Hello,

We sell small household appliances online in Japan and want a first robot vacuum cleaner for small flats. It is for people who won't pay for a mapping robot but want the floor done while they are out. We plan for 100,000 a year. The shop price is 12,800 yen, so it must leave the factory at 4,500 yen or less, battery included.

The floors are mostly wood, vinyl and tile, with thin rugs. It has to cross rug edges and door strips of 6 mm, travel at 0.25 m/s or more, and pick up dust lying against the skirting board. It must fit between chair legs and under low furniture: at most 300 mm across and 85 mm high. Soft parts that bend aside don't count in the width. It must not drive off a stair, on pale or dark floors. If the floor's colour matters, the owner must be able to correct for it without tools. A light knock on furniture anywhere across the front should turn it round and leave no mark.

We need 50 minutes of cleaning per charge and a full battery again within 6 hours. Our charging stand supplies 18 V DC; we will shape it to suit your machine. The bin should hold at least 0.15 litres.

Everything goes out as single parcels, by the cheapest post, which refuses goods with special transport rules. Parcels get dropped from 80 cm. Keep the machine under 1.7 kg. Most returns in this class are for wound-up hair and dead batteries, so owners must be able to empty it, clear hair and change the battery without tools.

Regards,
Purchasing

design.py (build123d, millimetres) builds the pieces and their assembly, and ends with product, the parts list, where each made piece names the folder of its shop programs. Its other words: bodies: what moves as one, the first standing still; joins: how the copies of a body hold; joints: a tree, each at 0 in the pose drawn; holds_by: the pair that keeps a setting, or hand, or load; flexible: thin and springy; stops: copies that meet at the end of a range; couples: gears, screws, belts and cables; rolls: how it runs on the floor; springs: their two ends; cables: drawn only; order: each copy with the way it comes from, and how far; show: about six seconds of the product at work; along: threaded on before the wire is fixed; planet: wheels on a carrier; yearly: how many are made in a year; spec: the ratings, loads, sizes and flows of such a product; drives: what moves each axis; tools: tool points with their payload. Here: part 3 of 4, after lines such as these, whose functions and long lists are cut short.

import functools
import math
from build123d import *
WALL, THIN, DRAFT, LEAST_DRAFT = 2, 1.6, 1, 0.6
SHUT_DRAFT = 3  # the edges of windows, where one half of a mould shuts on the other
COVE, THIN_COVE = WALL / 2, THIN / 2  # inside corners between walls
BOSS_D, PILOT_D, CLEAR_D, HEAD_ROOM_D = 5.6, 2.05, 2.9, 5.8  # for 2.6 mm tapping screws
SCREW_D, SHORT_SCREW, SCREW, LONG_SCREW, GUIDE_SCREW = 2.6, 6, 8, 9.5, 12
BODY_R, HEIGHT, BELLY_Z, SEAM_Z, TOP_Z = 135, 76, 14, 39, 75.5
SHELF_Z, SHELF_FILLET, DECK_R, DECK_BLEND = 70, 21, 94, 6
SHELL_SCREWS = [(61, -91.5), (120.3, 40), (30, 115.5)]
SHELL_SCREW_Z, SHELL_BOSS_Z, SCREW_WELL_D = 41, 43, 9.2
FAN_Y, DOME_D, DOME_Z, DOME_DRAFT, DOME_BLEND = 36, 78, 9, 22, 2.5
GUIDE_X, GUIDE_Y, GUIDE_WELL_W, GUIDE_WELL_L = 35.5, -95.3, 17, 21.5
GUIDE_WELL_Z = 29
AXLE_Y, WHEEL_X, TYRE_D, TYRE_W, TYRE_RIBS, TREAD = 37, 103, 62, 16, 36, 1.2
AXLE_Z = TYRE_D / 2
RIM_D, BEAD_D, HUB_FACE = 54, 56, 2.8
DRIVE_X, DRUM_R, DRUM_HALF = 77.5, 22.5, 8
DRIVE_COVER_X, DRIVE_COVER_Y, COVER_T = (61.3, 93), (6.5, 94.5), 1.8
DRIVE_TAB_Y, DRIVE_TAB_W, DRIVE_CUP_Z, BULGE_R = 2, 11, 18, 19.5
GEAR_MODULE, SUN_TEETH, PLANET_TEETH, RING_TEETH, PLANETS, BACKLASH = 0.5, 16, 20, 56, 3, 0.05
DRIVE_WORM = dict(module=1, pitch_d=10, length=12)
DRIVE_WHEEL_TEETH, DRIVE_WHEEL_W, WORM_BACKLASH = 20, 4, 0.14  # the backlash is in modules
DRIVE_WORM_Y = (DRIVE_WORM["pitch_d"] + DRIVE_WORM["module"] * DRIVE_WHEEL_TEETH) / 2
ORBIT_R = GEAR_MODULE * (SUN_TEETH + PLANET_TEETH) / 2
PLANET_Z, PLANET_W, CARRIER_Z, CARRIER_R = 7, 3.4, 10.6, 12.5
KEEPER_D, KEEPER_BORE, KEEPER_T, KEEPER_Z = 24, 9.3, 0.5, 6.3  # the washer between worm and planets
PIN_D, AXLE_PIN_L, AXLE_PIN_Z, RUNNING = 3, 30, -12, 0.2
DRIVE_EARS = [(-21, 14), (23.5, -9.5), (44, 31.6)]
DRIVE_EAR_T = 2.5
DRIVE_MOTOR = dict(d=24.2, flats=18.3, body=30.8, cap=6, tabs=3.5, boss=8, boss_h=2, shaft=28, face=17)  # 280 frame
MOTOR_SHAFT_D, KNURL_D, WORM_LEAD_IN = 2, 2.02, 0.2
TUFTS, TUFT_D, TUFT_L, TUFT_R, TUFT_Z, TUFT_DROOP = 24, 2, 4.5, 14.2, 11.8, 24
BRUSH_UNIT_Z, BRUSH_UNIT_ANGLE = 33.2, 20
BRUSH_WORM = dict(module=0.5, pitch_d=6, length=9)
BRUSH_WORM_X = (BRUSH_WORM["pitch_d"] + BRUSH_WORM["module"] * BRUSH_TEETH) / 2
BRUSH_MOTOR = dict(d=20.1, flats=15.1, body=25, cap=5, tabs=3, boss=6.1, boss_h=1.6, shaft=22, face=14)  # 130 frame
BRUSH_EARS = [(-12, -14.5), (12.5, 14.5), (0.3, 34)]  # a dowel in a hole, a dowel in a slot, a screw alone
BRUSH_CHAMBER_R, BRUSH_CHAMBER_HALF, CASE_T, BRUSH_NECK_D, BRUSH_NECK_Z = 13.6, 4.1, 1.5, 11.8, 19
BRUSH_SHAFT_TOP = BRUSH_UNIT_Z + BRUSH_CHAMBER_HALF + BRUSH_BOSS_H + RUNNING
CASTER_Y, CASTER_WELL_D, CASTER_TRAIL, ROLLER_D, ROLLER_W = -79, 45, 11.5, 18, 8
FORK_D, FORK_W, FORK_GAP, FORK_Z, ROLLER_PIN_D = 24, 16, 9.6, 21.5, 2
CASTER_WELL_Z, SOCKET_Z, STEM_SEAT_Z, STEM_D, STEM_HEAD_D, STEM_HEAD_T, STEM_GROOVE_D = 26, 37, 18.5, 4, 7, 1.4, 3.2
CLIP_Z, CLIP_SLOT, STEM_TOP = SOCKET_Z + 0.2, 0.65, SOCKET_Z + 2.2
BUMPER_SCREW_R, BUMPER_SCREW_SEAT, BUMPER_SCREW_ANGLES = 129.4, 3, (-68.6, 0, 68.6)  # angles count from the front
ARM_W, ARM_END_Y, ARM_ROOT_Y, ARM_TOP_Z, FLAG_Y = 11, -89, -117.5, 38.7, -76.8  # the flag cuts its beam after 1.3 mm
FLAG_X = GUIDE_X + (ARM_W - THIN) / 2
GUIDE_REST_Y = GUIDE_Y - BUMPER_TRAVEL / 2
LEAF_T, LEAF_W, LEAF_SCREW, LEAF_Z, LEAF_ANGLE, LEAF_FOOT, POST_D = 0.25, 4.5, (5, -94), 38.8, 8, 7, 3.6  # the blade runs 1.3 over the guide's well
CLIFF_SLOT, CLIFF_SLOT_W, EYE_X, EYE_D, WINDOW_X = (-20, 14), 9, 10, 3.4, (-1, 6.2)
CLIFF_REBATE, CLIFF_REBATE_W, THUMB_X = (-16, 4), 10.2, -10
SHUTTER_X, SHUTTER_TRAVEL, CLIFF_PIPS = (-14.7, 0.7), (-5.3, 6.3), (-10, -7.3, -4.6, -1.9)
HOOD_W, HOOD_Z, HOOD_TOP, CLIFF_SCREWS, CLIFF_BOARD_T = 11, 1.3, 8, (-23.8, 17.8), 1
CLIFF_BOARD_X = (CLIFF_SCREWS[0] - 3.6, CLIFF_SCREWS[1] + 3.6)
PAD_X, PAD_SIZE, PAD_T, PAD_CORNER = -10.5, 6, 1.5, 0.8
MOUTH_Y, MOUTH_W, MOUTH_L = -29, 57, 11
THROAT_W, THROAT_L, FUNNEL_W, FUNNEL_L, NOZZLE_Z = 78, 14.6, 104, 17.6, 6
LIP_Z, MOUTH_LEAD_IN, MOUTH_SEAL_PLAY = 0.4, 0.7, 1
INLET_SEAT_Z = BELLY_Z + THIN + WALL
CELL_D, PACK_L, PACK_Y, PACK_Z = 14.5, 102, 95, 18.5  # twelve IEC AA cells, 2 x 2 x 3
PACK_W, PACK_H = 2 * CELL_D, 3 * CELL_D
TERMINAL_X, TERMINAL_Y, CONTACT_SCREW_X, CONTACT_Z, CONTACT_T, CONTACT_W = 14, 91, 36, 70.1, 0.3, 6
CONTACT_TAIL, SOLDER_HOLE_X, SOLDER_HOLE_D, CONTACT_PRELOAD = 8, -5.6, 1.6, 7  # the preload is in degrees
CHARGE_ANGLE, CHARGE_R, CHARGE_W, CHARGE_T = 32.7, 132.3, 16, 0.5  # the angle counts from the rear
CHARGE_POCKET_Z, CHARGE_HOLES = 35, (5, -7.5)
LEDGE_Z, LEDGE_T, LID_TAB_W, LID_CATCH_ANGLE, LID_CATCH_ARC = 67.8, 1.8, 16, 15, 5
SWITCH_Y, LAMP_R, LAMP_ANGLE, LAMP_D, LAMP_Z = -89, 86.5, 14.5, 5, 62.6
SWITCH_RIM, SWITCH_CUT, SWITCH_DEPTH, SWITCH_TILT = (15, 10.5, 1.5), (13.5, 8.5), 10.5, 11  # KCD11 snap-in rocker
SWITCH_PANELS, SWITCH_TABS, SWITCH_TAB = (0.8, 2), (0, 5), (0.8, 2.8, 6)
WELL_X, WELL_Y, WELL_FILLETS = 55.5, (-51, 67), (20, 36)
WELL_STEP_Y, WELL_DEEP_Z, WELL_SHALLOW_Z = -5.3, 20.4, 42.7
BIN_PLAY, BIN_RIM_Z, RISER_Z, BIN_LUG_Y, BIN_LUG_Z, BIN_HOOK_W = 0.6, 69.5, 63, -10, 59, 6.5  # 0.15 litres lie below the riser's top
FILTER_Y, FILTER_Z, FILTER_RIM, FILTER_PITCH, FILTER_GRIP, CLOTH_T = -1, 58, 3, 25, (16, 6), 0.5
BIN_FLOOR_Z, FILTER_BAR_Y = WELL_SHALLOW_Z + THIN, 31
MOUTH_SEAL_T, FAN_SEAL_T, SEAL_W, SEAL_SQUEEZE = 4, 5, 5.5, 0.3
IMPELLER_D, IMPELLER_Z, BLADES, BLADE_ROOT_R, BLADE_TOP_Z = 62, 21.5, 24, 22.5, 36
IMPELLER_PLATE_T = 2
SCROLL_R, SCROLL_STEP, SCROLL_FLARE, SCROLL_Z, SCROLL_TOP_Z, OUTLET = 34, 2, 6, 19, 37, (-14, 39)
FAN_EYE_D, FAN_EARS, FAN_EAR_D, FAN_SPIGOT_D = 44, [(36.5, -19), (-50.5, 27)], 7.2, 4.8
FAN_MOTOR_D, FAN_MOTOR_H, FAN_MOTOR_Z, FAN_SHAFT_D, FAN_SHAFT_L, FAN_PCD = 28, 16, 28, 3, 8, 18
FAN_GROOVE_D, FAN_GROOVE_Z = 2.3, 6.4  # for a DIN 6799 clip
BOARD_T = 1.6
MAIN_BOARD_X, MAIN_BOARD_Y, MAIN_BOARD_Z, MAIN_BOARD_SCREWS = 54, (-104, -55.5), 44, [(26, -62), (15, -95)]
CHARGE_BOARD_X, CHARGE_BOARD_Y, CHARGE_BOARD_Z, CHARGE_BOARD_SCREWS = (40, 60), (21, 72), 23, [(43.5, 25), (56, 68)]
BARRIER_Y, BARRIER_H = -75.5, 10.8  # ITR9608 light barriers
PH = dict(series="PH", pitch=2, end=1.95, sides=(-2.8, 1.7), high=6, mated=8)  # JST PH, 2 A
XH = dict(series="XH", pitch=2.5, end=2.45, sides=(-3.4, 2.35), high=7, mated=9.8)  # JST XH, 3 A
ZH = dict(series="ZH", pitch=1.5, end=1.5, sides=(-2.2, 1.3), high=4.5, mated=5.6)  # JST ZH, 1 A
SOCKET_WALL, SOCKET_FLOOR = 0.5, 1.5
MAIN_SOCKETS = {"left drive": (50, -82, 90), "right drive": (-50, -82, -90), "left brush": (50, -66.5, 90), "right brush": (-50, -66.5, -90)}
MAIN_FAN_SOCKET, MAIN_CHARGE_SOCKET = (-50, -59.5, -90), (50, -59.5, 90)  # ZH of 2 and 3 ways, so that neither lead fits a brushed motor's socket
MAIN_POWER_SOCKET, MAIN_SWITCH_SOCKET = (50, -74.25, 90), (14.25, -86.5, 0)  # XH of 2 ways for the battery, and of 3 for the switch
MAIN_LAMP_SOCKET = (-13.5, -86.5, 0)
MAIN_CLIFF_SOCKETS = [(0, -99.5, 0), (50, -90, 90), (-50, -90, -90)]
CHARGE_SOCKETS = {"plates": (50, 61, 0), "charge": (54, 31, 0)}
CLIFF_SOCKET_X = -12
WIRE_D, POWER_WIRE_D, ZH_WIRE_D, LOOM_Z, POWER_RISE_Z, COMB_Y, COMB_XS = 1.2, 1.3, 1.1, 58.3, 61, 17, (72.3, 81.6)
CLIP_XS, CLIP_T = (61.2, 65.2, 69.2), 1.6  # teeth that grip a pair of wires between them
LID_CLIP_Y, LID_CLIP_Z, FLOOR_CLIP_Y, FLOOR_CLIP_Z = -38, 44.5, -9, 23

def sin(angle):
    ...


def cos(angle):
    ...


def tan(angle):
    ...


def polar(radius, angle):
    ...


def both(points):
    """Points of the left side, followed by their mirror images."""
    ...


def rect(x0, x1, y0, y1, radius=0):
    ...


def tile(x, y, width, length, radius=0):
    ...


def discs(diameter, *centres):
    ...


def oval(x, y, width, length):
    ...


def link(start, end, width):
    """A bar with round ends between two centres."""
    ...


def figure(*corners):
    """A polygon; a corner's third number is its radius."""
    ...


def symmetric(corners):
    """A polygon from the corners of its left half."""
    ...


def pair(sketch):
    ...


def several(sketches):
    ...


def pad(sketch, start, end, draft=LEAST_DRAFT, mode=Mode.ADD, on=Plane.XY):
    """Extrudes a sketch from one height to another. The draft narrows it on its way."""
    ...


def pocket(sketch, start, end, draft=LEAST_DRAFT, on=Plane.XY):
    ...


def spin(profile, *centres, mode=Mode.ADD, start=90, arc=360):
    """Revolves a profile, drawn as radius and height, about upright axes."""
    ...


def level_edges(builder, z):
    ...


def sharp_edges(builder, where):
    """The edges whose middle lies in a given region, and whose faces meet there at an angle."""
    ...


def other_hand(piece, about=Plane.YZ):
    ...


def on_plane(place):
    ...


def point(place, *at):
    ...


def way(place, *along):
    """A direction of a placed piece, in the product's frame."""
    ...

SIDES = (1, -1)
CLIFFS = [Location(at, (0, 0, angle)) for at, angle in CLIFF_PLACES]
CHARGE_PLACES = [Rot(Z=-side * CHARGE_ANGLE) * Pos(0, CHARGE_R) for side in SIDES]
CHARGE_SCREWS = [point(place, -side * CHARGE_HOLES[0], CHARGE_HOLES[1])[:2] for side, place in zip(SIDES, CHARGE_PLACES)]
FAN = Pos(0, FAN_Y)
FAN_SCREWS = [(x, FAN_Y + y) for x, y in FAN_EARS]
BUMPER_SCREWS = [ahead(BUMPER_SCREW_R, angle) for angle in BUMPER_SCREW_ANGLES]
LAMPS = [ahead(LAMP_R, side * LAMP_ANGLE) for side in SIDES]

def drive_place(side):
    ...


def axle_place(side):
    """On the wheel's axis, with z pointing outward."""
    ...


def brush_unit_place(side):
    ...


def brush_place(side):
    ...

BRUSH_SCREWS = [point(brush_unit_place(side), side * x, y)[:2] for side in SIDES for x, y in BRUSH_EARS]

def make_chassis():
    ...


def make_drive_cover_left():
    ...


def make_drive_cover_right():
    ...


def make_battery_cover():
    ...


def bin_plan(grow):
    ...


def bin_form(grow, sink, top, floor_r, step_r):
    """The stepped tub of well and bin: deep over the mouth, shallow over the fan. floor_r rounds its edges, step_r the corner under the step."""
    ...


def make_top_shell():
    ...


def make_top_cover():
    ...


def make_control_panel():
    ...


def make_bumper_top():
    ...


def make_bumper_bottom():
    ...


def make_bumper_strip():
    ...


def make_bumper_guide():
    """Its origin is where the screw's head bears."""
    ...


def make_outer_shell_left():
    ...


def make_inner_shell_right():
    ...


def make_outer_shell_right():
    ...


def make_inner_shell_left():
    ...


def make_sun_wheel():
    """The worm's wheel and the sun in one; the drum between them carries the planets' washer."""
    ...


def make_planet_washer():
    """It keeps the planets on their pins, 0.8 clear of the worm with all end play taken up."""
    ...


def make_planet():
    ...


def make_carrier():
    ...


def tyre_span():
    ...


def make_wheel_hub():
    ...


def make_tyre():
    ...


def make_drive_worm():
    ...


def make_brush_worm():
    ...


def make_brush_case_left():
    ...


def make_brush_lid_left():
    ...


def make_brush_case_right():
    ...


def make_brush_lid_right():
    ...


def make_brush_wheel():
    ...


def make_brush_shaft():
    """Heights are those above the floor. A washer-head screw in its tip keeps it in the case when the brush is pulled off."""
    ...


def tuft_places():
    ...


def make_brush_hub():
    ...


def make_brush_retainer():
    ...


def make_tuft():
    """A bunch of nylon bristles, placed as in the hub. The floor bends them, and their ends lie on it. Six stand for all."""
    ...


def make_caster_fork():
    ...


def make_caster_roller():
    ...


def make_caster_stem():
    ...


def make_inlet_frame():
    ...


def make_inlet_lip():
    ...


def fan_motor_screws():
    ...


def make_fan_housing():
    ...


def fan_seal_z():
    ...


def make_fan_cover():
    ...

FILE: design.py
def make_impeller():
    """It turns clockwise as seen from above, and sits between the shoulder of the shaft's flat and a clip."""
    radius, cup_r, roof, wall = IMPELLER_D / 2, FAN_MOTOR_D / 2 + 3, FAN_MOTOR_Z + 4, CASE_T
    plate = IMPELLER_Z + IMPELLER_PLATE_T
    with BuildSketch() as blade:
        with BuildLine() as camber:
            ThreePointArc((BLADE_ROOT_R, 0), ((BLADE_ROOT_R + radius) / 2, 1.1), (radius - 1, -2.4))
        SlotArc(camber.line.edge(), 1.5)
    with BuildPart() as impeller:
        spin(figure((0, roof), (cup_r - 0.3, roof, 1), (cup_r, IMPELLER_Z), (radius, IMPELLER_Z), (radius, plate), (cup_r + wall, plate, 1.5), (cup_r + wall - 0.3, roof + wall, 2.5), (0, roof + wall)))
        pad(discs(FAN_SHAFT_D + 4), roof + 1, FAN_MOTOR_Z + FAN_GROOVE_Z - 0.05, 0)
        pad(discs(FAN_SHAFT_D + 4), roof + 1, roof - 1.5, 0)
        pad(several(Rot(Z=360 * k / BLADES) * blade.sketch for k in range(BLADES)), IMPELLER_Z + 1, BLADE_TOP_Z, DRAFT)
        pocket(fan_shaft_section(-0.02), FAN_MOTOR_Z, BLADE_TOP_Z + 1, 0)
    return impeller.part


def fan_shaft_section(grow):
    return discs(FAN_SHAFT_D + grow) & rect(-FAN_SHAFT_D, 1 + grow / 2, -FAN_SHAFT_D, FAN_SHAFT_D)



def bin_room():
    with BuildPart() as room:
        add(bin_form(-BIN_PLAY - THIN, -THIN, BIN_RIM_Z, THIN_COVE, THIN_COVE + THIN))
    return room.part


@functools.cache
def make_dust_bin():
    mouth_z, side, floor = BELLY_Z + 1, WELL_X - BIN_PLAY, BIN_FLOOR_Z
    with BuildPart() as dust_bin:
        add(bin_form(-BIN_PLAY, 0, BIN_RIM_Z, THIN_COVE + THIN, THIN_COVE))
        pad(pair(tile(side, BIN_LUG_Y, 2.8, 8)), BIN_RIM_Z, BIN_LUG_Z)
        add(bin_room(), mode=Mode.SUBTRACT)
        pad(oval(0, MOUTH_Y, MOUTH_W + 3, MOUTH_L + 3), WELL_DEEP_Z + 1, RISER_Z)
        pad(oval(0, MOUTH_Y, MOUTH_W + 3, MOUTH_L + 3), WELL_DEEP_Z, mouth_z)
        chamfer(dust_bin.edges().group_by(Axis.Z)[0], MOUTH_LEAD_IN)
        for z in (WELL_DEEP_Z, WELL_DEEP_Z + THIN):
            fillet([edge for edge in level_edges(dust_bin, z) if abs(edge.center().Y - MOUTH_Y) < MOUTH_L and abs(edge.center().X) < MOUTH_W / 2 + WALL], THIN_COVE)
        pocket(oval(0, MOUTH_Y, MOUTH_W + 0.2, MOUTH_L + 0.2), mouth_z, RISER_Z)
        pocket(discs(FAN_EYE_D, (0, FAN_Y)), WELL_SHALLOW_Z, floor, 0)
        pad(filter_plan(THIN + 0.1) - filter_plan(THIN + 1.6), floor, floor + 2.5, 5)  # the filter's skirt goes over it
    return dust_bin.part


def lid_hook():
    x, catch = WELL_X - BIN_PLAY + THIN, BIN_LUG_Z - 0.05
    return figure((x, BIN_RIM_Z + THIN), (x + 1.4, BIN_RIM_Z + THIN), (x + 1.2, catch - 2.4), (x + 0.2, catch - 2.4), (x - 0.9, catch - 0.5), (x - 0.9, catch), (x, catch))


def lid_windows():
    """Over the barbs; the hooks stand in their outer ends."""
    side = WELL_X - BIN_PLAY
    return pair(rect(side - 0.3, side + THIN + 1, BIN_LUG_Y - BIN_HOOK_W / 2, BIN_LUG_Y + BIN_HOOK_W / 2))


def make_bin_lid():
    top, side = BIN_RIM_Z + THIN, WELL_X - BIN_PLAY
    with BuildPart() as hooks:
        pad(pair(lid_hook()), -BODY_R, BODY_R, 0, on=Plane.XZ)
        pad(tile(0, BIN_LUG_Y, 2 * BODY_R, BIN_HOOK_W), top, BIN_LUG_Z - 3, SHUT_DRAFT, Mode.INTERSECT)
    with BuildPart() as lid:
        pad(bin_plan(-BIN_PLAY), BIN_RIM_Z, top, 0)
        pad(pair(rect(side - 1, side + THIN + 1.4, BIN_LUG_Y - 5.5, BIN_LUG_Y + 5.5)), BIN_RIM_Z, top, 0)
        pad(bin_plan(-BIN_PLAY - THIN - 0.1) - bin_plan(-BIN_PLAY - THIN - 1.3), BIN_RIM_Z, BIN_RIM_Z - 2.5, 0)
        pocket(lid_windows(), top, BIN_RIM_Z, SHUT_DRAFT)
        add(hooks.part)
        pad(several(tile(x, FILTER_BAR_Y, 1.3, 12) for x in (-FILTER_PITCH, FILTER_PITCH)), BIN_RIM_Z, FILTER_Z + CLOTH_T)  # they hold the filter down
    return lid.part


def filter_outline(inset, front=0):
    """The left half of the filter's foot, or the same further in."""
    inside = BIN_PLAY + THIN + (LEDGE_Z - BIN_FLOOR_Z) * tan(DRAFT) + THIN_COVE + inset
    return [(WELL_X - inside, FILTER_Y + inset + front, max(4 - inset, 1)), (WELL_X - inside, WELL_Y[1] - inside, WELL_FILLETS[1] - inside)]


def filter_plan(inset, front=0):
    return symmetric(filter_outline(inset, front))


def make_filter_frame():
    """A tray, upside down over the fan's eye; its front wall closes the dust chamber."""
    (grip_w, grip_h), under = FILTER_GRIP, FILTER_Z - THIN
    bars = [tile(0, FILTER_BAR_Y, BODY_R, THIN), *(tile(x, FILTER_BAR_Y, THIN, BODY_R) for x in (-FILTER_PITCH, 0, FILTER_PITCH))]
    with BuildPart() as frame:
        pad(filter_plan(0), BIN_FLOOR_Z, FILTER_Z)
        pocket(filter_plan(THIN), BIN_FLOOR_Z, under)
        pocket(filter_plan(FILTER_RIM, THIN) - bars, under, FILTER_Z, 0)
        pad(tile(0, FILTER_Y + 1, grip_w, 1.3), FILTER_Z, FILTER_Z + grip_h)
    return frame.part


def cloth_outline():
    return filter_outline(0.3, THIN)


def make_filter_cloth():
    with BuildPart() as cloth:
        pad(symmetric(cloth_outline()), 0, CLOTH_T, 0)
    return cloth.part


def make_mouth_seal():
    with BuildPart() as seal:
        pad(oval(0, 0, THROAT_W + 2 * SEAL_W, THROAT_L + 2 * SEAL_W) - oval(0, 0, THROAT_W + 2 * MOUTH_SEAL_PLAY, THROAT_L + 2 * MOUTH_SEAL_PLAY), 0, MOUTH_SEAL_T, 0)
    return seal.part


def make_fan_seal():
    with BuildPart() as seal:
        pad(discs(FAN_EYE_D + 2 * SEAL_W) - discs(FAN_EYE_D), 0, FAN_SEAL_T, 0)
    return seal.part


# ---------------------------------------------------------------- cliff sensors

def make_cliff_hood():
    (x0, x1), half, wall = CLIFF_SLOT, HOOD_W / 2, 1.2
    with BuildPart() as hood:
        pad(rect(x0 - 0.8, x1 + 0.8, -half, half, 1), HOOD_TOP, HOOD_Z)
        pad(link((CLIFF_SCREWS[0], 0), (CLIFF_SCREWS[1], 0), BOSS_D + 1), HOOD_TOP, HOOD_TOP - CASE_T, 0)
        pad(rect(SHUTTER_X[1] + SHUTTER_TRAVEL[1], x1 - 0.3, -CLIFF_SLOT_W / 2 + 0.3, CLIFF_SLOT_W / 2 - 0.3, 1.2), HOOD_Z, -2.5)
        for start, end in ((x0 - 0.8 + wall, WINDOW_X[1] + 0.3), (WINDOW_X[1] + 0.3 + wall, x1 + 0.8 - wall)):
            pocket(rect(start, end, -half + wall, half - wall), HOOD_TOP, HOOD_Z + wall)
        pocket(rect(*WINDOW_X, -3.6, 3.6), HOOD_Z, HOOD_Z + wall, 0)
        pocket(discs(EYE_D + 0.4, (EYE_X + 0.4, 0)), HOOD_Z + wall, -2.5, 3)
        pocket(discs(CLEAR_D, *[(x, 0) for x in CLIFF_SCREWS]), HOOD_TOP - CASE_T, HOOD_TOP, 0)
    return hood.part


def make_cliff_shutter():
    (x0, x1), half = SHUTTER_X, CLIFF_SLOT_W / 2 - 0.25
    with BuildPart() as shutter:
        pad(rect(x0, x1, -HOOD_W / 2, HOOD_W / 2), 0, HOOD_Z - RUNNING, 0)
        pad(rect(x0, x1, -half, half, 1.2), 0, -1.6, 0)
        pad(rect(THUMB_X, x1, -half, half, 1.2), -1.6, -2.4, 0)
        pad(several(oval(x, 0, 1.3, 2 * half - 1.6) for x in (-8.2, -5.2, -2.2)), -2.4, -3.1, 10)
        pocket(tile(PAD_X, 0, PAD_SIZE + 0.2, PAD_SIZE + 0.2), HOOD_Z, HOOD_Z - PAD_T * (1 - SEAL_SQUEEZE), 0)  # for the pad
    return shutter.part


def make_shutter_pad():
    with BuildPart() as foam:
        pad(tile(0, 0, PAD_SIZE, PAD_SIZE, PAD_CORNER), 0, PAD_T, 0)
    return foam.part


# ---------------------------------------------------------------- springs and contacts

def strip_section(thickness, start, heading, legs):
    """The side view of a bent strip. legs: straight lengths and (angle, inner radius) in turn, along the face on its right."""
    with BuildSketch() as section:
        with BuildLine():
            at, normal = Vector(start), lambda angle: Vector(polar(thickness, angle + 90))
            Line(at, at + normal(heading))
            for leg in legs:
                if isinstance(leg, tuple):
                    angle, radius = leg
                    centre = at + Vector(polar(radius + thickness if angle > 0 else -radius, heading + 90))
                    ends = [[centre + (spot - centre).rotate(Axis.Z, angle * share) for share in (0, 0.5, 1)] for spot in (at, at + normal(heading))]
                    for arc in ends:
                        ThreePointArc(arc)
                    at, heading = ends[0][-1], heading + angle
                else:
                    step = Vector(polar(leg, heading))
                    Line(at, at + step)
                    Line(at + normal(heading), at + step + normal(heading))
                    at += step
            Line(at, at + normal(heading))
        make_face()
    return section.sketch


def battery_contact_legs():
    """From the solder tail over the screw down to the pack's terminal, then up again."""
    slope, radius, seat = 24, 1, 4
    drop = CONTACT_Z - (PACK_Z + PACK_H + 0.3) - (2 * radius + CONTACT_T) * (1 - cos(slope))
    return [CONTACT_TAIL + seat, (-slope, radius), drop / sin(slope), (2.5 * slope, radius), 2.5]


def make_battery_contact():
    """A bent leaf with its origin under the screw."""
    with BuildPart() as contact:
        pad(strip_section(CONTACT_T, (-CONTACT_TAIL, 0), 0, battery_contact_legs()), -CONTACT_W / 2, CONTACT_W / 2, 0, on=Plane.XZ)
        pocket(several([discs(CLEAR_D), discs(SOLDER_HOLE_D, (SOLDER_HOLE_X, 0))]), 0, CONTACT_T, 0)
    return contact.part


def charge_contact_legs():
    return [9.8, (-90, CHARGE_T), 9.5]


def make_charge_contact():
    """Its origin is where the underside of the flange meets the back of the plate."""
    legs = charge_contact_legs()
    with BuildPart() as contact:
        pad(strip_section(CHARGE_T, (-legs[0] - CHARGE_T, 0), 0, legs), -CHARGE_W / 2, CHARGE_W / 2, 0, on=Plane.YZ)
        pocket(discs(CLEAR_D, *both([CHARGE_HOLES])), 0, CHARGE_T, 0)
    return contact.part


def leaf_legs():
    """How far the flange stands from the screw, and the legs of flange and blade."""
    bend_r, root = 6 * LEAF_T, 2
    reach = GUIDE_X - LEAF_SCREW[0] - LEAF_FOOT / 2 - root - bend_r * sin(LEAF_ANGLE)
    foot = ARM_END_Y - POST_D / 2 - LEAF_SCREW[1] + POST_D / 2 / cos(LEAF_ANGLE) + reach * tan(LEAF_ANGLE) + bend_r * (1 - cos(LEAF_ANGLE))
    return foot, [LEAF_FOOT / 2 + foot - bend_r, (-90, bend_r), LEAF_W + 0.5], [root, (-LEAF_ANGLE, bend_r), reach + 2.5]


@functools.cache
def make_bumper_spring_left():
    """A foot under the screw, a flange bent down from it, and the blade that presses on the bumper's arm."""
    foot, flange, blade = leaf_legs()
    half, top = LEAF_FOOT / 2, flange[1][1] + 0.5
    with BuildPart() as spring:
        pad(strip_section(LEAF_T, (-half, 0), 0, flange), -half, half, 0, on=Plane.YZ)
        pad(strip_section(LEAF_T, (half, foot), 0, blade), -top, -top - LEAF_W, 0)
        pocket(discs(CLEAR_D), 0, LEAF_T, 0)
    return spring.part


def make_bumper_spring_right():
    return other_hand(make_bumper_spring_left())


# ---------------------------------------------------------------- boards

def board(outline, screws, thickness):
    with BuildPart() as laminate:
        pad(outline, 0, thickness, 0)
        pocket(discs(CLEAR_D, *screws), 0, thickness, 0)
    return laminate.part


def make_main_board():
    return board(rect(-MAIN_BOARD_X, MAIN_BOARD_X, *MAIN_BOARD_Y, 3), both(MAIN_BOARD_SCREWS), BOARD_T)


def make_charge_board():
    return board(rect(*CHARGE_BOARD_X, *CHARGE_BOARD_Y, 3), CHARGE_BOARD_SCREWS, BOARD_T)


def make_cliff_board():
    return board(rect(*CLIFF_BOARD_X, -HOOD_W / 2, HOOD_W / 2, 3), [(x, 0) for x in CLIFF_SCREWS], CLIFF_BOARD_T)


# ---------------------------------------------------------------- bought pieces

def can_motor(d, flats, body, cap, tabs, boss, boss_h, **_):
    with BuildPart() as motor:
        pad(discs(d) & tile(0, 0, d + 1, flats), 0, cap - body, 0)
        fillet(motor.faces().sort_by(Axis.Z)[-1].edges(), 0.9)
        pad(discs(d - 1) & tile(0, 0, d, flats - 1), cap - body, -body, 0)
        pad(discs(boss), -body - tabs / 2, boss_h, 0)
        pad(pair(tile(d / 3, 0, 0.4, d / 10)), -body, -body - tabs, 0)
        pocket(discs(MOTOR_SHAFT_D + 0.04), boss_h, -6, 0)
    return motor.part


def rod(diameter, start, end, lead_in=0.2):
    with BuildPart() as pin:
        pad(discs(diameter), start, end, 0)
        chamfer(pin.edges().filter_by(GeomType.CIRCLE), lead_in)
    return pin.part


def motor_shaft(motor, worm_length):
    """Knurled where the worm sits."""
    with BuildPart() as shaft:
        add(rod(MOTOR_SHAFT_D, -5.9, motor["shaft"]))
        pad(discs(KNURL_D), motor["face"] - worm_length / 2, motor["face"] + worm_length / 2, 0)
    return shaft.part


def make_drive_motor():
    return can_motor(**DRIVE_MOTOR)


def make_drive_motor_shaft():
    return motor_shaft(DRIVE_MOTOR, DRIVE_WORM["length"])


def make_brush_motor():
    return can_motor(**BRUSH_MOTOR)


def make_brush_motor_shaft():
    return motor_shaft(BRUSH_MOTOR, BRUSH_WORM["length"])

def make_fan_motor():
    with BuildPart() as motor:
        pad(discs(FAN_MOTOR_D), 0, -FAN_MOTOR_H, 0)
        fillet(motor.edges().filter_by(GeomType.CIRCLE), 0.8)
        pad(discs(8), 0, CASE_T, 0)
        pocket(discs(FAN_SHAFT_D + 0.04), CASE_T, -10, 0)
        pocket(discs(2, *fan_motor_screws()), 0, -3.5, 0)
    return motor.part


def make_fan_motor_shaft():
    with BuildPart() as shaft:
        pad(discs(FAN_SHAFT_D), -9.9, 2.5, 0)
        pad(fan_shaft_section(0), 2.5, FAN_SHAFT_L, 0)
        pocket(discs(2 * FAN_SHAFT_D) - discs(FAN_GROOVE_D), FAN_GROOVE_Z, FAN_GROOVE_Z + CLIP_SLOT, 0)
    return shaft.part


def make_battery_pack():
    with BuildPart() as pack:
        pad(rect(-PACK_W / 2, PACK_W / 2, 0, PACK_H, CELL_D / 2 - 0.1), -PACK_L / 2, PACK_L / 2, 0, on=Plane.YZ)
        fillet(sharp_edges(pack, lambda at: True), 1)  # its shrunk sleeve
    return pack.part


def make_battery_terminal():
    with BuildPart() as terminal:
        pad(tile(0, 0, 10, 6, 1), 0, 0.3, 0)
    return terminal.part


def make_switch_housing():
    (length, width, rim), (cut_l, cut_w), (thinnest, thickest), (tab_t, tab_w, tab_l) = SWITCH_RIM, SWITCH_CUT, SWITCH_PANELS, SWITCH_TAB
    end = cut_l / 2 - 0.2
    with BuildPart() as housing:
        pad(tile(0, 0, length, width, 1), 0, rim, 0)
        chamfer(housing.faces().sort_by(Axis.Z)[-1].edges(), 0.5)
        pad(tile(0, 0, cut_l - 0.3, cut_w - 0.3), 0, -SWITCH_DEPTH, 0)
        pad(pair(figure((end, -thinnest), (end + 0.75, -thickest - 0.4), (end, -0.65 * SWITCH_DEPTH))), -0.22 * cut_w, 0.22 * cut_w, 0, on=Plane.XZ)
        pocket(tile(0, 0, cut_l - 2.3, cut_w - 1.7), -4, rim, 0)
        pocket(discs(1.3, (0, rim / 2)), -cut_w / 2 + 0.4, cut_w / 2 - 0.4, 0, Plane.XZ)
        pad(several(tile(x, 0, tab_t, tab_w) for x in SWITCH_TABS), -SWITCH_DEPTH, -SWITCH_DEPTH - tab_l, 0)
        pocket(discs(2 * tab_w / 7, (0, -SWITCH_DEPTH - 0.6 * tab_l)), -cut_l, cut_l, 0, Plane.YZ)
    return housing.part


def make_switch_rocker():
    radius, half, top = SWITCH_CUT[0] / 2 - 1.3, SWITCH_CUT[1] / 2, SWITCH_RIM[2] / 2 + 0.3
    rise = radius * tan(SWITCH_TILT)
    with BuildPart() as level:
        pad(discs(2 * radius) & figure((0, top), (radius, top + rise), (radius, -2), (-radius, -2), (-radius, top + rise)), 1 - half, half - 1, 0, on=Plane.XZ)
        pad(discs(1.2), 0.45 - half, half - 0.45, 0, on=Plane.XZ)
        for side, mark in zip(SIDES, (tile(0, 0, 0.4 * radius, 0.6), discs(0.4 * radius) - discs(0.4 * radius - 1))):
            pocket(mark, 0, -0.2, 0, on_plane(Location((0.55 * side * radius, 0, top + 0.55 * rise), (0, -side * SWITCH_TILT, 0))))
    with BuildPart() as rocker:
        add(Location((0, 0, SWITCH_RIM[2] / 2), (0, -SWITCH_TILT, 0)) * level.part)
    return rocker.part


def socket_plan(kind, ways, inset):
    half, (front, back) = (ways - 1) * kind["pitch"] / 2 + kind["end"], kind["sides"]
    return rect(inset - half, half - inset, front + inset, back - inset)


def socket_key(kind, ways):
    return tile(0, kind["sides"][1] - SOCKET_WALL / 2, (ways - 1.5) * kind["pitch"], SOCKET_WALL)


def make_socket(kind=PH, ways=2):
    with BuildPart() as socket:
        pad(socket_plan(kind, ways, 0), 0, kind["high"], 0)
        pocket(socket_plan(kind, ways, SOCKET_WALL) + socket_key(kind, ways), SOCKET_FLOOR, kind["high"], 0)
    return socket.part


def make_plug(kind=PH, ways=2):
    with BuildPart() as plug:
        pad(socket_plan(kind, ways, SOCKET_WALL - 0.015) + socket_key(kind, ways), SOCKET_FLOOR, kind["mated"], 0)
        pad(socket_plan(kind, ways, 0.05), kind["mated"] - 1, kind["mated"], 0)
    return plug.part


def make_sensor_socket():
    return make_socket(PH, 3)


def make_sensor_plug():
    return make_plug(PH, 3)


def make_lamp_socket():
    return make_socket(PH, 4)


def make_lamp_plug():
    return make_plug(PH, 4)


def make_fan_socket():
    return make_socket(ZH)


def make_fan_plug():
    return make_plug(ZH)


def make_charge_socket():
    return make_socket(ZH, 3)


def make_charge_plug():
    return make_plug(ZH, 3)


def make_power_socket():
    return make_socket(XH)


def make_power_plug():
    return make_plug(XH)


def make_switch_socket():
    return make_socket(XH, 3)


def make_switch_plug():
    return make_plug(XH, 3)


def make_lamp():
    with BuildPart() as lamp:
        spin(figure((0, 0), (2.9, 0), (2.9, 1), (LAMP_D / 2, 1), (LAMP_D / 2, 8.6, LAMP_D / 2 - 0.1), (0, 8.6)))
        pad(pair(tile(1.25, 0, 0.5, 0.5)), 0, -4, 0)
    return lamp.part


def make_light_barrier():
    """It hangs from the board's underside, at z = 0."""
    with BuildPart() as barrier:
        pad(tile(0, 0, 13, 6), 0, -BARRIER_H, 0)
        pocket(tile(0, 0, 5, 6), -2.6, -BARRIER_H, 0)
    return barrier.part


def pan_screw(diameter, length, head_d, head_h, point_l):
    radius, head = diameter / 2, head_d / 2
    with BuildPart() as screw:
        spin(figure((0, -length), (max(radius - 0.5 * point_l, 0.25), -length), (radius, point_l - length), (radius, 0), (head, 0), (head, head_h, 0.42 * head_h), (0, head_h)))
        pocket(tile(0, 0, 0.55 * head_d, 0.6) + tile(0, 0, 0.6, 0.55 * head_d), head_h, head_h / 2, 0)
    return screw.part


def make_screw(length=SCREW):
    return pan_screw(SCREW_D, length, 4.9, 2.16, 2.08)


def make_short_screw():
    return make_screw(SHORT_SCREW)


def make_long_screw():
    return make_screw(LONG_SCREW)


def make_guide_screw():
    return make_screw(GUIDE_SCREW)


def make_shaft_screw():
    with BuildPart() as screw:
        add(make_screw())
        pad(discs(7), 0, 0.6, 0)
    return screw.part


def make_motor_screw():
    return pan_screw(2, 4, 4, 1.6, 0.24)


def make_axle_pin():
    return rod(PIN_D, 0, AXLE_PIN_L, 0.3)


def make_roller_pin():
    """The knurled end goes in last and bites into the fork's leg."""
    with BuildPart() as pin:
        add(rod(ROLLER_PIN_D, 0, FORK_W))
        pad(discs(ROLLER_PIN_D + 0.05), FORK_W - 3, FORK_W - 0.3, 0)
    return pin.part


def e_clip(outer_d, groove_d):
    mouth = 0.6 * groove_d
    with BuildPart() as clip:
        pad(discs(outer_d) - discs(groove_d) - figure((0, 0), (outer_d / 2, -mouth), (outer_d / 2, mouth)), 0, 0.6, 0)
    return clip.part


def make_stem_clip():
    return e_clip(7, STEM_GROOVE_D)


def make_impeller_clip():
    return e_clip(6, FAN_GROOVE_D)


# ---------------------------------------------------------------- places

FLIP = Rot(X=180)
DRIVES, AXLES = [drive_place(side) for side in SIDES], [axle_place(side) for side in SIDES]
DRIVE_WORMS = [place * Location(Plane(origin=(0, DRIVE_WORM_Y, 0), x_dir=(0, -1, 0), z_dir=(-1, 0, 0))) for place in DRIVES]
DRIVE_MOTORS = [place * Pos(Z=-DRIVE_MOTOR["face"]) for place in DRIVE_WORMS]
PLANET_PLACES = [place * Pos(*polar(ORBIT_R, 90 + 360 * k / PLANETS), PLANET_Z) for place in AXLES for k in range(PLANETS)]
BRUSH_UNITS, BRUSHES = [brush_unit_place(side) for side in SIDES], [brush_place(side) for side in SIDES]
BRUSH_WORMS = [place * Location(Plane(origin=(-side * BRUSH_WORM_X, 0, 0), x_dir=(side, 0, 0), z_dir=(0, -1, 0))) for side, place in zip(SIDES, BRUSH_UNITS)]
BRUSH_MOTORS = [place * Pos(Z=-BRUSH_MOTOR["face"]) for place in BRUSH_WORMS]
CASTER = Pos(0, CASTER_Y)
ROLLER = CASTER * Location((0, CASTER_TRAIL, ROLLER_D / 2), (0, 90, 0))
SWITCH = Pos(0, SWITCH_Y, SHELF_Z)
GUIDES = [Pos(side * GUIDE_X, GUIDE_REST_Y, GUIDE_WELL_Z - RUNNING - CASE_T) for side in SIDES]
LEAVES = [Pos(*at, LEAF_Z) for at in both([LEAF_SCREW])]
CONTACTS = [Location((side * CONTACT_SCREW_X, TERMINAL_Y, CONTACT_Z), (0, 0, 90 + 90 * side)) for side in SIDES]
PLATES = [place * Pos(Z=CHARGE_POCKET_Z + WALL) for place in CHARGE_PLACES]
ON_MAIN = {name: Pos(x, y, MAIN_BOARD_Z + BOARD_T) * Rot(Z=angle) for name, (x, y, angle) in MAIN_SOCKETS.items()}
ON_CHARGE = {name: Pos(x, y, CHARGE_BOARD_Z + BOARD_T) * Rot(Z=angle) for name, (x, y, angle) in CHARGE_SOCKETS.items()}
POWER_SOCKET, SWITCH_SOCKET, LAMP_SOCKET, FAN_SOCKET, CHARGE_SOCKET = (
    Pos(x, y, MAIN_BOARD_Z + BOARD_T) * Rot(Z=angle) for x, y, angle in (MAIN_POWER_SOCKET, MAIN_SWITCH_SOCKET, MAIN_LAMP_SOCKET, MAIN_FAN_SOCKET, MAIN_CHARGE_SOCKET))
SOCKETS = [*ON_MAIN.values(), *ON_CHARGE.values()]
SENSOR_SOCKETS = [*(Pos(x, y, MAIN_BOARD_Z + BOARD_T) * Rot(Z=angle) for x, y, angle in MAIN_CLIFF_SOCKETS),
                  *(place * Pos(CLIFF_SOCKET_X, 0, HOOD_TOP + CLIFF_BOARD_T) for place in CLIFFS)]

if __name__ == "__main__":
    short_screw, screw, long_screw, motor_screw = make_short_screw(), make_screw(), make_long_screw(), make_motor_screw()
    sun_wheel, planet, carrier, hub, tyre, axle_pin = make_sun_wheel(), make_planet(), make_carrier(), make_wheel_hub(), make_tyre(), make_axle_pin()
    drive_motor, drive_motor_shaft, drive_worm = make_drive_motor(), make_drive_motor_shaft(), make_drive_worm()
    brush_motor, brush_motor_shaft, brush_worm = make_brush_motor(), make_brush_motor_shaft(), make_brush_worm()
    brush_wheel, brush_shaft, brush_hub, retainer, tuft = make_brush_wheel(), make_brush_shaft(), make_brush_hub(), make_brush_retainer(), make_tuft()
    hood, shutter, shutter_pad, cliff_board = make_cliff_hood(), make_cliff_shutter(), make_shutter_pad(), make_cliff_board()
    guide, barrier, lamp, washer = make_bumper_guide(), make_light_barrier(), make_lamp(), make_planet_washer()
    guide_screw, shaft_screw = make_guide_screw(), make_shaft_screw()
    socket, plug, sensor_socket, sensor_plug = make_socket(), make_plug(), make_sensor_socket(), make_sensor_plug()
    terminal, battery_contact, charge_contact = make_battery_terminal(), make_battery_contact(), make_charge_contact()
    assembly = Compound(children=[
        Location() * make_chassis(),  # Chassis-1
        Location() * make_top_shell(),  # Top shell-1
        Location() * make_top_cover(),  # Top cover-1
        Location() * make_control_panel(),  # Control panel-1
        Location() * make_battery_cover(),  # Battery cover-1
        Location() * make_inlet_frame(),  # Inlet frame-1
        Location() * make_inlet_lip(),  # Inlet lip-1
        *[Pos(x, y, SHELL_SCREW_Z) * FLIP * long_screw for x, y in both(SHELL_SCREWS)],  # Shell screw
        Location() * make_bumper_top(),  # Bumper top-1
        Location() * make_bumper_bottom(),  # Bumper bottom-1
        Location() * make_bumper_strip(),  # Bumper strip-1
        *[Pos(x, y, SEAM_Z - BUMPER_SCREW_SEAT) * FLIP * screw for x, y in BUMPER_SCREWS],  # Bumper screw
        *[place * guide for place in GUIDES],  # Bumper guide
        *[place * FLIP * guide_screw for place in GUIDES],  # Guide screw
        LEAVES[0] * make_bumper_spring_left(),  # Bumper spring left-1
        LEAVES[1] * make_bumper_spring_right(),  # Bumper spring right-1
        *[place * Pos(Z=LEAF_T) * screw for place in LEAVES],  # Spring screw
        DRIVES[0] * make_outer_shell_left(),  # Outer shell left-1
        DRIVES[1] * make_outer_shell_right(),  # Outer shell right-1
        DRIVES[0] * make_inner_shell_left(),  # Inner shell left-1
        DRIVES[1] * make_inner_shell_right(),  # Inner shell right-1
        *[place * Location((x, y, -side * DRIVE_EAR_T), (90 + 90 * side, 0, 0)) * long_screw for side, place in zip(SIDES, DRIVES) for x, y in DRIVE_EARS],  # Gearbox screw
        *[place * drive_motor for place in DRIVE_MOTORS],  # Drive motor
        *[place * drive_motor_shaft for place in DRIVE_MOTORS],  # Drive motor shaft
        *[place * drive_worm for place in DRIVE_WORMS],  # Drive worm
        *[place * sun_wheel for place in AXLES],  # Sun wheel
        *[place * planet for place in PLANET_PLACES],  # Planet
        *[place * Pos(Z=KEEPER_Z) * washer for place in AXLES],  # Planet washer
        *[place * carrier for place in AXLES],  # Carrier
        *[place * Pos(Z=AXLE_PIN_Z) * axle_pin for place in AXLES],  # Axle pin
        *[place * hub for place in AXLES],  # Wheel hub
        *[place * tyre for place in AXLES],  # Tyre
        *[place * Pos(Z=tyre_span()[2] - HUB_FACE) * screw for place in AXLES],  # Hub screw
        Location() * make_drive_cover_left(),  # Drive cover left-1
        Location() * make_drive_cover_right(),  # Drive cover right-1
        *[Pos(side * DRIVE_X, DRIVE_TAB_Y, DRIVE_CUP_Z - THIN) * FLIP * screw for side in SIDES],  # Cover screw
        BRUSH_UNITS[0] * make_brush_case_left(),  # Brush case left-1
        BRUSH_UNITS[1] * make_brush_case_right(),  # Brush case right-1
        BRUSH_UNITS[0] * make_brush_lid_left(),  # Brush lid left-1
        BRUSH_UNITS[1] * make_brush_lid_right(),  # Brush lid right-1
        *[Pos(x, y, BRUSH_UNIT_Z + CASE_T) * long_screw for x, y in BRUSH_SCREWS],  # Brush screw
        *[place * brush_motor for place in BRUSH_MOTORS],  # Brush motor
        *[place * brush_motor_shaft for place in BRUSH_MOTORS],  # Brush motor shaft
        *[place * brush_worm for place in BRUSH_WORMS],  # Brush worm
        *[place * Pos(Z=BRUSH_UNIT_Z) * brush_wheel for place in BRUSHES],  # Brush wheel
        *[place * brush_shaft for place in BRUSHES],  # Brush shaft
        *[place * Pos(Z=BRUSH_SHAFT_TOP) * shaft_screw for place in BRUSHES],  # Shaft screw
        *[place * brush_hub for place in BRUSHES],  # Brush hub
        *[place * retainer for place in BRUSHES],  # Brush retainer
        *[place * Rot(Z=360 * k / TUFTS) * tuft for place in BRUSHES for k in range(TUFTS)],  # Tuft
        CASTER * make_caster_fork(),  # Caster fork-1
        CASTER * make_caster_stem(),  # Caster stem-1
        CASTER * Pos(Z=CLIP_Z) * make_stem_clip(),  # Stem clip-1
        ROLLER * make_caster_roller(),  # Caster roller-1
        ROLLER * Pos(Z=-FORK_W / 2) * make_roller_pin(),  # Roller pin-1
        FAN * make_fan_housing(),  # Fan housing-1
        FAN * make_fan_cover(),  # Fan cover-1
        FAN * make_impeller(),  # Impeller-1
        FAN * Pos(Z=FAN_MOTOR_Z + FAN_GROOVE_Z) * make_impeller_clip(),  # Impeller clip-1
        FAN * Pos(Z=FAN_MOTOR_Z) * make_fan_motor(),  # Fan motor-1
        FAN * Pos(Z=FAN_MOTOR_Z) * make_fan_motor_shaft(),  # Fan motor shaft-1
        *[FAN * Pos(x, y, FAN_MOTOR_Z + CASE_T) * motor_screw for x, y in fan_motor_screws()],  # Motor screw
        *[Pos(x, y, SCROLL_TOP_Z + CASE_T) * long_screw for x, y in FAN_SCREWS],  # Fan screw
        FAN * Pos(Z=fan_seal_z()) * make_fan_seal(),  # Fan seal-1
        Pos(0, MOUTH_Y, INLET_SEAT_Z) * make_mouth_seal(),  # Mouth seal-1
        Location() * make_dust_bin(),  # Dust bin-1
        Location() * make_bin_lid(),  # Bin lid-1
        Location() * make_filter_frame(),  # Filter frame-1
        Pos(Z=FILTER_Z) * make_filter_cloth(),  # Filter cloth-1
        *[place * shutter for place in CLIFFS],  # Cliff shutter
        *[place * Pos(PAD_X, 0, HOOD_Z - PAD_T * (1 - SEAL_SQUEEZE)) * shutter_pad for place in CLIFFS],  # Shutter pad
        *[place * hood for place in CLIFFS],  # Cliff hood
        *[place * Pos(Z=HOOD_TOP) * cliff_board for place in CLIFFS],  # Cliff board
        *[place * Pos(x, 0, HOOD_TOP + CLIFF_BOARD_T) * screw for place in CLIFFS for x in CLIFF_SCREWS],  # Cliff screw
        Pos(Z=MAIN_BOARD_Z) * make_main_board(),  # Main board-1
        *[Pos(side * FLAG_X, BARRIER_Y, MAIN_BOARD_Z) * barrier for side in SIDES],  # Light barrier
        *[Pos(x, y, MAIN_BOARD_Z + BOARD_T) * screw for x, y in both(MAIN_BOARD_SCREWS)],  # Main board screw
        Pos(Z=CHARGE_BOARD_Z) * make_charge_board(),  # Charge board-1
        *[Pos(x, y, CHARGE_BOARD_Z + BOARD_T) * screw for x, y in CHARGE_BOARD_SCREWS],  # Charge board screw
        *[place * socket for place in SOCKETS],  # Socket
        *[place * plug for place in SOCKETS],  # Plug
        POWER_SOCKET * make_power_socket(),  # Power socket-1
        POWER_SOCKET * make_power_plug(),  # Power plug-1
        SWITCH_SOCKET * make_switch_socket(),  # Switch socket-1
        SWITCH_SOCKET * make_switch_plug(),  # Switch plug-1
        *[place * sensor_socket for place in SENSOR_SOCKETS],  # Sensor socket
        *[place * sensor_plug for place in SENSOR_SOCKETS],  # Sensor plug
        LAMP_SOCKET * make_lamp_socket(),  # Lamp socket-1
        LAMP_SOCKET * make_lamp_plug(),  # Lamp plug-1
        FAN_SOCKET * make_fan_socket(),  # Fan socket-1
        FAN_SOCKET * make_fan_plug(),  # Fan plug-1
        CHARGE_SOCKET * make_charge_socket(),  # Charge socket-1
        CHARGE_SOCKET * make_charge_plug(),  # Charge plug-1
        Pos(0, PACK_Y, PACK_Z) * make_battery_pack(),  # Battery pack-1
        *[Pos(side * TERMINAL_X, TERMINAL_Y, PACK_Z + PACK_H) * terminal for side in SIDES],  # Battery terminal
        *[place * battery_contact for place in CONTACTS],  # Battery contact
        *[place * Pos(Z=CONTACT_T) * short_screw for place in CONTACTS],  # Contact screw
        *[place * charge_contact for place in PLATES],  # Charge contact
        *[Pos(x, y, CHARGE_POCKET_Z + WALL + CHARGE_T) * screw for x, y in CHARGE_SCREWS],  # Charge screw
        SWITCH * make_switch_housing(),  # Switch housing-1
        SWITCH * make_switch_rocker(),  # Switch rocker-1
        Pos(*LAMPS[0], LAMP_Z) * lamp,  # Red lamp-1
        Pos(*LAMPS[1], LAMP_Z) * lamp,  # Green lamp-1
    ])


# ---------------------------------------------------------------- product

UP, DOWN, FRONT, REAR, LEFT = [0, 0, 1], [0, 0, -1], [0, -1, 0], [0, 1, 0], [1, 0, 0]
RED, BLACK, GLOSS, WHITE = "#c0281e paint", "#26262a plastic", "black plastic", "white plastic"
HANDS = [(1, "left", 1), (2, "right", -1)]


def made(name, material, finish, **more):
    return {name: {"folder": name.lower().replace(" ", "_"), "material": material, "finish": finish, **more}}


def handed(name, *rest, **more):
    return {**made(f"{name} left", *rest, **more), **made(f"{name} right", *rest, **more)}


def tapping(length, *names):
    return {f"{name} screw": {"bought": f"TAPPING {SCREW_D}x{length}", "finish": "blackened steel"} for name in names}


def motor(name, sold_as, grams, **more):
    return {name: {"bought": sold_as, "material": "steel", "finish": "zinc steel", "grams": grams, **more},
            f"{name} shaft": {"bought": sold_as, "material": "steel", "finish": "steel", "grams": 1}}


def copies(name, count, group=1):
    """The names of one unit's copies; group 2 is the second unit."""
    return [f"{name}-{count * (group - 1) + k + 1}" for k in range(count)]


def hinge(name, place, on="frame", **more):
    return {"name": name, "type": "hinge", "on": on, "moves": name, "at": list(place.position), "axis": way(place, 0, 0, 1), **more}


def put(names, coming_from=None, travel=30, **more):
    step = {"put": [names] if isinstance(names, str) else names, **more}
    return {**step, "from": coming_from, "travel": travel} if coming_from else step


def group(name, *steps):
    return {"group": name, "steps": list(steps)}


def wheel_set(n, hand, side):
    inward, outward = [-side, 0, 0], [side, 0, 0]
    helix = dict(lead=math.pi * DRIVE_WHEEL_TEETH * DRIVE_WORM["pitch_d"], at=[0, AXLE_Y, AXLE_Z])  # the sun wheel turns a little as it slides past the worm
    return [group(f"{hand} drive motor", put([f"Drive motor-{n}", f"Drive motor shaft-{n}"]), put(f"Drive worm-{n}", FRONT)),
            group(f"{hand} carrier", put(f"Carrier-{n}"), put(f"Axle pin-{n}", inward)),
            group(f"{hand} wheel", put(f"Wheel hub-{n}"), put(f"Tyre-{n}", outward)),
            group(f"{hand} wheel set", put(f"Outer shell {hand}-1"), put(f"@{hand} carrier", inward, 45), put(copies("Planet", PLANETS, n), inward),
                  put(f"Planet washer-{n}", inward), put(f"@{hand} drive motor", inward), put(f"Sun wheel-{n}", inward, **helix), put(f"Inner shell {hand}-1", inward),
                  put(copies("Gearbox screw", len(DRIVE_EARS), n), inward), put(f"@{hand} wheel", outward), put(f"Hub screw-{n}", outward)),
            put(f"@{hand} wheel set", DOWN, 70),
            put(f"Drive cover {hand}-1", turn={"at": [0, DRIVE_COVER_Y[1], BELLY_Z + WALL], "axis": LEFT, "angle": 10}, path=[[0, -3, 0], [0, 0, -20]]),
            put(f"Cover screw-{n}", DOWN)]


def brush_drive(n, hand, side):
    return [group(f"{hand} brush motor", put([f"Brush motor-{n}", f"Brush motor shaft-{n}"]), put(f"Brush worm-{n}", way(BRUSH_WORMS[n - 1], 0, 0, 1))),
            group(f"{hand} brush drive", put(f"Brush case {hand}-1"), put(f"Brush shaft-{n}", DOWN), put(f"Brush wheel-{n}", UP),
                  put(f"@{hand} brush motor", UP), put(f"Brush lid {hand}-1", UP), put(f"Shaft screw-{n}", UP)),
            put(f"@{hand} brush drive", UP, 50), put(copies("Brush screw", len(BRUSH_EARS), n), UP)]


def side_brush(n, hand, side):
    tufts = [put(name, way(BRUSHES[n - 1] * root, 1, 0, 0), 10) for name, root in zip(copies("Tuft", TUFTS, n), tuft_places())]
    return [group(f"{hand} brush", put(f"Brush hub-{n}"), *tufts), put(f"@{hand} brush", DOWN), put(f"Brush retainer-{n}", DOWN)]


CONNECTORS = [("Plug", "Socket", SOCKETS), ("Power plug", "Power socket", [POWER_SOCKET]), ("Switch plug", "Switch socket", [SWITCH_SOCKET]),
              ("Sensor plug", "Sensor socket", SENSOR_SOCKETS), ("Lamp plug", "Lamp socket", [LAMP_SOCKET]),
              ("Fan plug", "Fan socket", [FAN_SOCKET]), ("Charge plug", "Charge socket", [CHARGE_SOCKET])]
PANEL_PLUGS = ["Switch plug-1", "Lamp plug-1"]
SOLDERED = {"Main board-1": [*copies("Socket", len(MAIN_SOCKETS)), "Power socket-1", "Switch socket-1", *copies("Sensor socket", 3),
                             "Lamp socket-1", "Fan socket-1", "Charge socket-1", *copies("Light barrier", 2)],
            "Charge board-1": copies("Socket", len(SOCKETS))[len(MAIN_SOCKETS):],
            **{f"Cliff board-{n}": [f"Sensor socket-{n + 3}"] for n in (1, 2, 3)}}


def fitted(name):
    parts = [put(part, DOWN if part.startswith("Light") else UP) for part in SOLDERED[name]]
    return [group(name.lower(), put(name), *parts), put(f"@{name.lower()}", UP, 60)]


def cliff_sensor(n):
    return [group(f"shutter {n}", put(f"Cliff shutter-{n}"), put(f"Shutter pad-{n}", UP)), put(f"@shutter {n}", UP, 50),
            put(f"Cliff hood-{n}", UP, 50), *fitted(f"Cliff board-{n}"), put(copies("Cliff screw", len(CLIFF_SCREWS), n), UP, 50)]


def lead(colour, *corners, d=WIRE_D):
    """A wire in straight runs, with bends of more than three diameters' radius."""
    points = [Vector(corner) for corner in corners]
    ways = [(end - start).normalized() for start, end in zip(points, points[1:])]
    through = [(points[0], ways[0])]
    for corner, before, after in zip(points[1:], ways, ways[1:]):
        back = 3.2 * d * tan(before.get_angle(after) / 2)
        through += [(corner - before * back, before), (corner + after * back, after)]
    through.append((points[-1], ways[-1]))
    return {"d": d, "finish": f"{colour} rubber", "through": [["frame", list(at), list(heading)] for at, heading in through]}


def riser(socket, pin, z=LOOM_Z, kind=PH):
    """From a pin of a plug straight up; pin -1 is the first of two, 1 the second."""
    x, y, top = point(socket, pin * kind["pitch"] / 2, 0, kind["mated"])
    return [(x, y, top), (x, y, z)]


def loom(socket, pin, lane, **rise):
    """From a plug at the board's edge out to a lane that runs to the rear."""
    start = riser(socket, pin, **rise)
    return [*start, (lane, start[1][1], LOOM_Z)]


def clip_lane(slot, wire):
    return (CLIP_XS[slot] + CLIP_XS[slot + 1]) / 2 + (wire - 0.5) * WIRE_D


def through_lid_clip(lane):
    return [(lane, LID_CLIP_Y - 16.5, LOOM_Z), (lane, LID_CLIP_Y - 7, LID_CLIP_Z)]


def through_both_clips(lane):
    """Over the brush motor, then down along the floor, under the finger bay."""
    return [*through_lid_clip(lane), (lane, FLOOR_CLIP_Y - 8, LID_CLIP_Z), (lane, FLOOR_CLIP_Y - 8, FLOOR_CLIP_Z), (lane, FLOOR_CLIP_Y + 7, FLOOR_CLIP_Z)]


def cables():
    wires = []
    for (n, hand, side), worm_place, brush_motor in zip(HANDS, DRIVE_WORMS, BRUSH_MOTORS):
        for k, (colour, pin) in enumerate((("red", side), ("black", -side))):
            lane, inner, rear = side * (78.4 + 1.6 * k), side * (63.2 + 1.6 * k), AXLE_Y + DRIVE_MOTOR["face"] + DRIVE_MOTOR["body"] + 3
            tab_z = AXLE_Z + DRIVE_WORM_Y + (2 * k - 1) * DRIVE_MOTOR["d"] / 3
            slack = [(inner, 63, LOOM_Z), (inner, 68, 24), (inner, rear - 4, 24)]  # lets the wheel set come out of its bay
            wires.append(lead(colour, *loom(ON_MAIN[f"{hand} drive"], pin, lane), (lane, 24, LOOM_Z), (inner, 47, LOOM_Z), *slack, (inner, rear, tab_z), (side * DRIVE_X, rear, tab_z)))
            lane, tab = side * clip_lane(1, k), point(brush_motor, (2 * k - 1) * BRUSH_MOTOR["d"] / 3, 0, -BRUSH_MOTOR["body"] - 2.6)
            wires.append(lead(colour, *loom(ON_MAIN[f"{hand} brush"], pin, lane), *through_lid_clip(lane), (lane, LID_CLIP_Y + 5, LID_CLIP_Z), (*tab[:2], LID_CLIP_Z), tab))
    for k, (colour, pin) in enumerate((("red", 1), ("black", -1))):
        side, lane, inner = 1 - 2 * k, 74 + 2 * k, 59.3 + 2 * k
        tail = Vector(point(CONTACTS[k], SOLDER_HOLE_X, 0, CONTACT_T + POWER_WIRE_D / 2))
        ends = ([(inner, 80, 68), tail + (6, -4, 0), tail], [(inner, 84, 66), (inner, 100, 66), (tail.X, 103, 66), tail])[k]
        start = loom(POWER_SOCKET, pin, lane, z=POWER_RISE_Z, kind=XH)
        wires.append(lead(colour, *start, (lane, 23, LOOM_Z), (inner, 45, LOOM_Z), (inner, 68, LOOM_Z), *ends, d=POWER_WIRE_D))
        lane, board_end = clip_lane(0, k), riser(ON_CHARGE["charge"], -pin, 37)
        wires.append(lead(colour, *loom(CHARGE_SOCKET, 2 * pin, lane, kind=ZH), *through_both_clips(lane), (board_end[1][0], 10, 37), *board_end[::-1], d=ZH_WIRE_D))
        entry = Vector(polar(1, 215 + 7 * k))
        root, floor = FAN.position + entry * (FAN_MOTOR_D / 2) + (0, 0, BELLY_Z + WALL + 1.4), BELLY_Z + WALL + 1.4
        wires.append(lead(colour, *loom(FAN_SOCKET, -pin, -lane, kind=ZH), *through_both_clips(-lane), (-53, 6 - 3 * k, floor), root + entry * 22, root, d=ZH_WIRE_D))
        hole, plug_end = Vector(point(PLATES[k], side * CHARGE_HOLES[0], CHARGE_HOLES[1], CHARGE_T)), riser(ON_CHARGE["plates"], pin, 37)
        round_hood = ([(58.5, 96, 42)], [(-45, 116, 42), (-28, 125, 42), (28, 125, 42), (56.3, 114, 42)])[k]
        wires.append(lead(colour, hole, (hole.X, hole.Y, 42), *round_hood, (58.5 - 2.2 * k, 84, 37), (58.5 - 2.2 * k, 74 + k, 37), *plug_end[::-1]))
        # Switch and lamps hang on loops, so that the panel can be held aside while they are plugged in
        start, tab = riser(SWITCH_SOCKET, pin - 1, POWER_RISE_Z, XH), (SWITCH_TABS[k] - pin * SWITCH_TAB[0] / 2, SWITCH_Y, LOOM_Z - 1.5)
        wires.append(lead("red", *start, (19 - 3 * k, -60 - 3 * k, POWER_RISE_Z), (tab[0], -60 - 3 * k, POWER_RISE_Z), tab, d=POWER_WIRE_D))
        for (x, y), way_out in zip(LAMPS, SIDES):
            start, rear = riser(LAMP_SOCKET, 2 * way_out - pin, LOOM_Z + 1.4 * k), -59.5 + 3.5 * way_out
            wires.append(lead(colour, *start, (start[1][0], rear, start[1][2]), (way_out * 41, rear, start[1][2]), (x - 1.25 * pin, y, LAMP_Z - 3)))
    for k, side in enumerate((0, *SIDES)):
        for colour, pin in (("red", -2), ("white", 0), ("black", 2)):
            z = LOOM_Z + abs(side) * (4 + 0.55 * pin)
            wires.append(lead(colour, *riser(SENSOR_SOCKETS[k], pin, z), *[(side * 96, -50, z)] * abs(side), *riser(SENSOR_SOCKETS[k + 3], pin, z)[::-1], d=1))
    return wires


SWITCH_NAME = "rectangular rocker switch 15 x 10.5, cut-out 13.5 x 8.5, 1-pole, 3 A"
PACK_NAME = "NiCd battery pack 14.4 V 1000 mAh, 12 AA cells, with thermal cut-out"

product = {
    "name": "Robot vacuum cleaner",
    "yearly": 100000,
    "pieces": {
        **made("Chassis", "ABS", BLACK), **made("Top shell", "ABS", RED, inside=BLACK), **made("Top cover", "ABS", GLOSS), **made("Control panel", "PC", GLOSS),
        **made("Battery cover", "ABS", BLACK), **made("Inlet frame", "ABS", "#3a3a3e plastic"), **made("Inlet lip", "rubber EPDM", "black rubber"),
        **made("Bumper top", "ABS", RED, inside=BLACK), **made("Bumper bottom", "ABS", GLOSS), **made("Bumper strip", "TPE", "black rubber"),
        **made("Bumper guide", "acetal (POM)", GLOSS), **handed("Bumper spring", "stainless spring steel 301", "stainless steel", flexible=True),
        **handed("Outer shell", "acetal (POM)", GLOSS), **handed("Inner shell", "acetal (POM)", GLOSS), **handed("Drive cover", "ABS", GLOSS),
        **made("Drive worm", "brass C360", "brass"), **made("Sun wheel", "acetal (POM)", WHITE), **made("Planet", "PA6", WHITE),
        **made("Planet washer", "steel DC01", "steel"), **made("Carrier", "PBT-GF30", "grey plastic"), **made("Wheel hub", "ABS", BLACK), **made("Tyre", "rubber NR", "#303032 rubber"),
        **handed("Brush case", "PA6", BLACK), **handed("Brush lid", "PA6", BLACK), **made("Brush worm", "brass C360", "brass"),
        **made("Brush wheel", "acetal (POM)", WHITE), **made("Brush shaft", "acetal (POM)", WHITE),
        **made("Brush hub", "ABS", "#4a4a4e plastic"), **made("Brush retainer", "acetal (POM)", "#3a3a3e plastic"),
        **made("Caster fork", "acetal (POM)", GLOSS), **made("Caster roller", "PA6", "#4a4a4e plastic"), **made("Caster stem", "cold-heading steel C10C", "blackened steel"),
        **made("Fan housing", "ABS", BLACK), **made("Fan cover", "ABS", BLACK), **made("Impeller", "PBT-GF30", WHITE),
        **made("Fan seal", "foam", "dark grey foam"), **made("Mouth seal", "foam", "dark grey foam"),
        **made("Dust bin", "ABS", "#b8bcc0 plastic"), **made("Bin lid", "ABS", "#b8bcc0 plastic"), **made("Filter frame", "ABS", WHITE), **made("Filter cloth", "felt", "white felt"),
        **made("Cliff shutter", "ABS", BLACK), **made("Shutter pad", "foam", "dark grey foam"), **made("Cliff hood", "ABS", GLOSS),
        **made("Main board", "FR4", "green"), **made("Charge board", "FR4", "black"), **made("Cliff board", "FR4", "black"),
        **made("Battery contact", "phosphor bronze", "nickel", flexible=True), **made("Charge contact", "brass C260", "nickel"),
        **motor("Drive motor", "DC motor 280 frame, 12 V 2 W, 9500 rpm, long knurled shaft", 41),
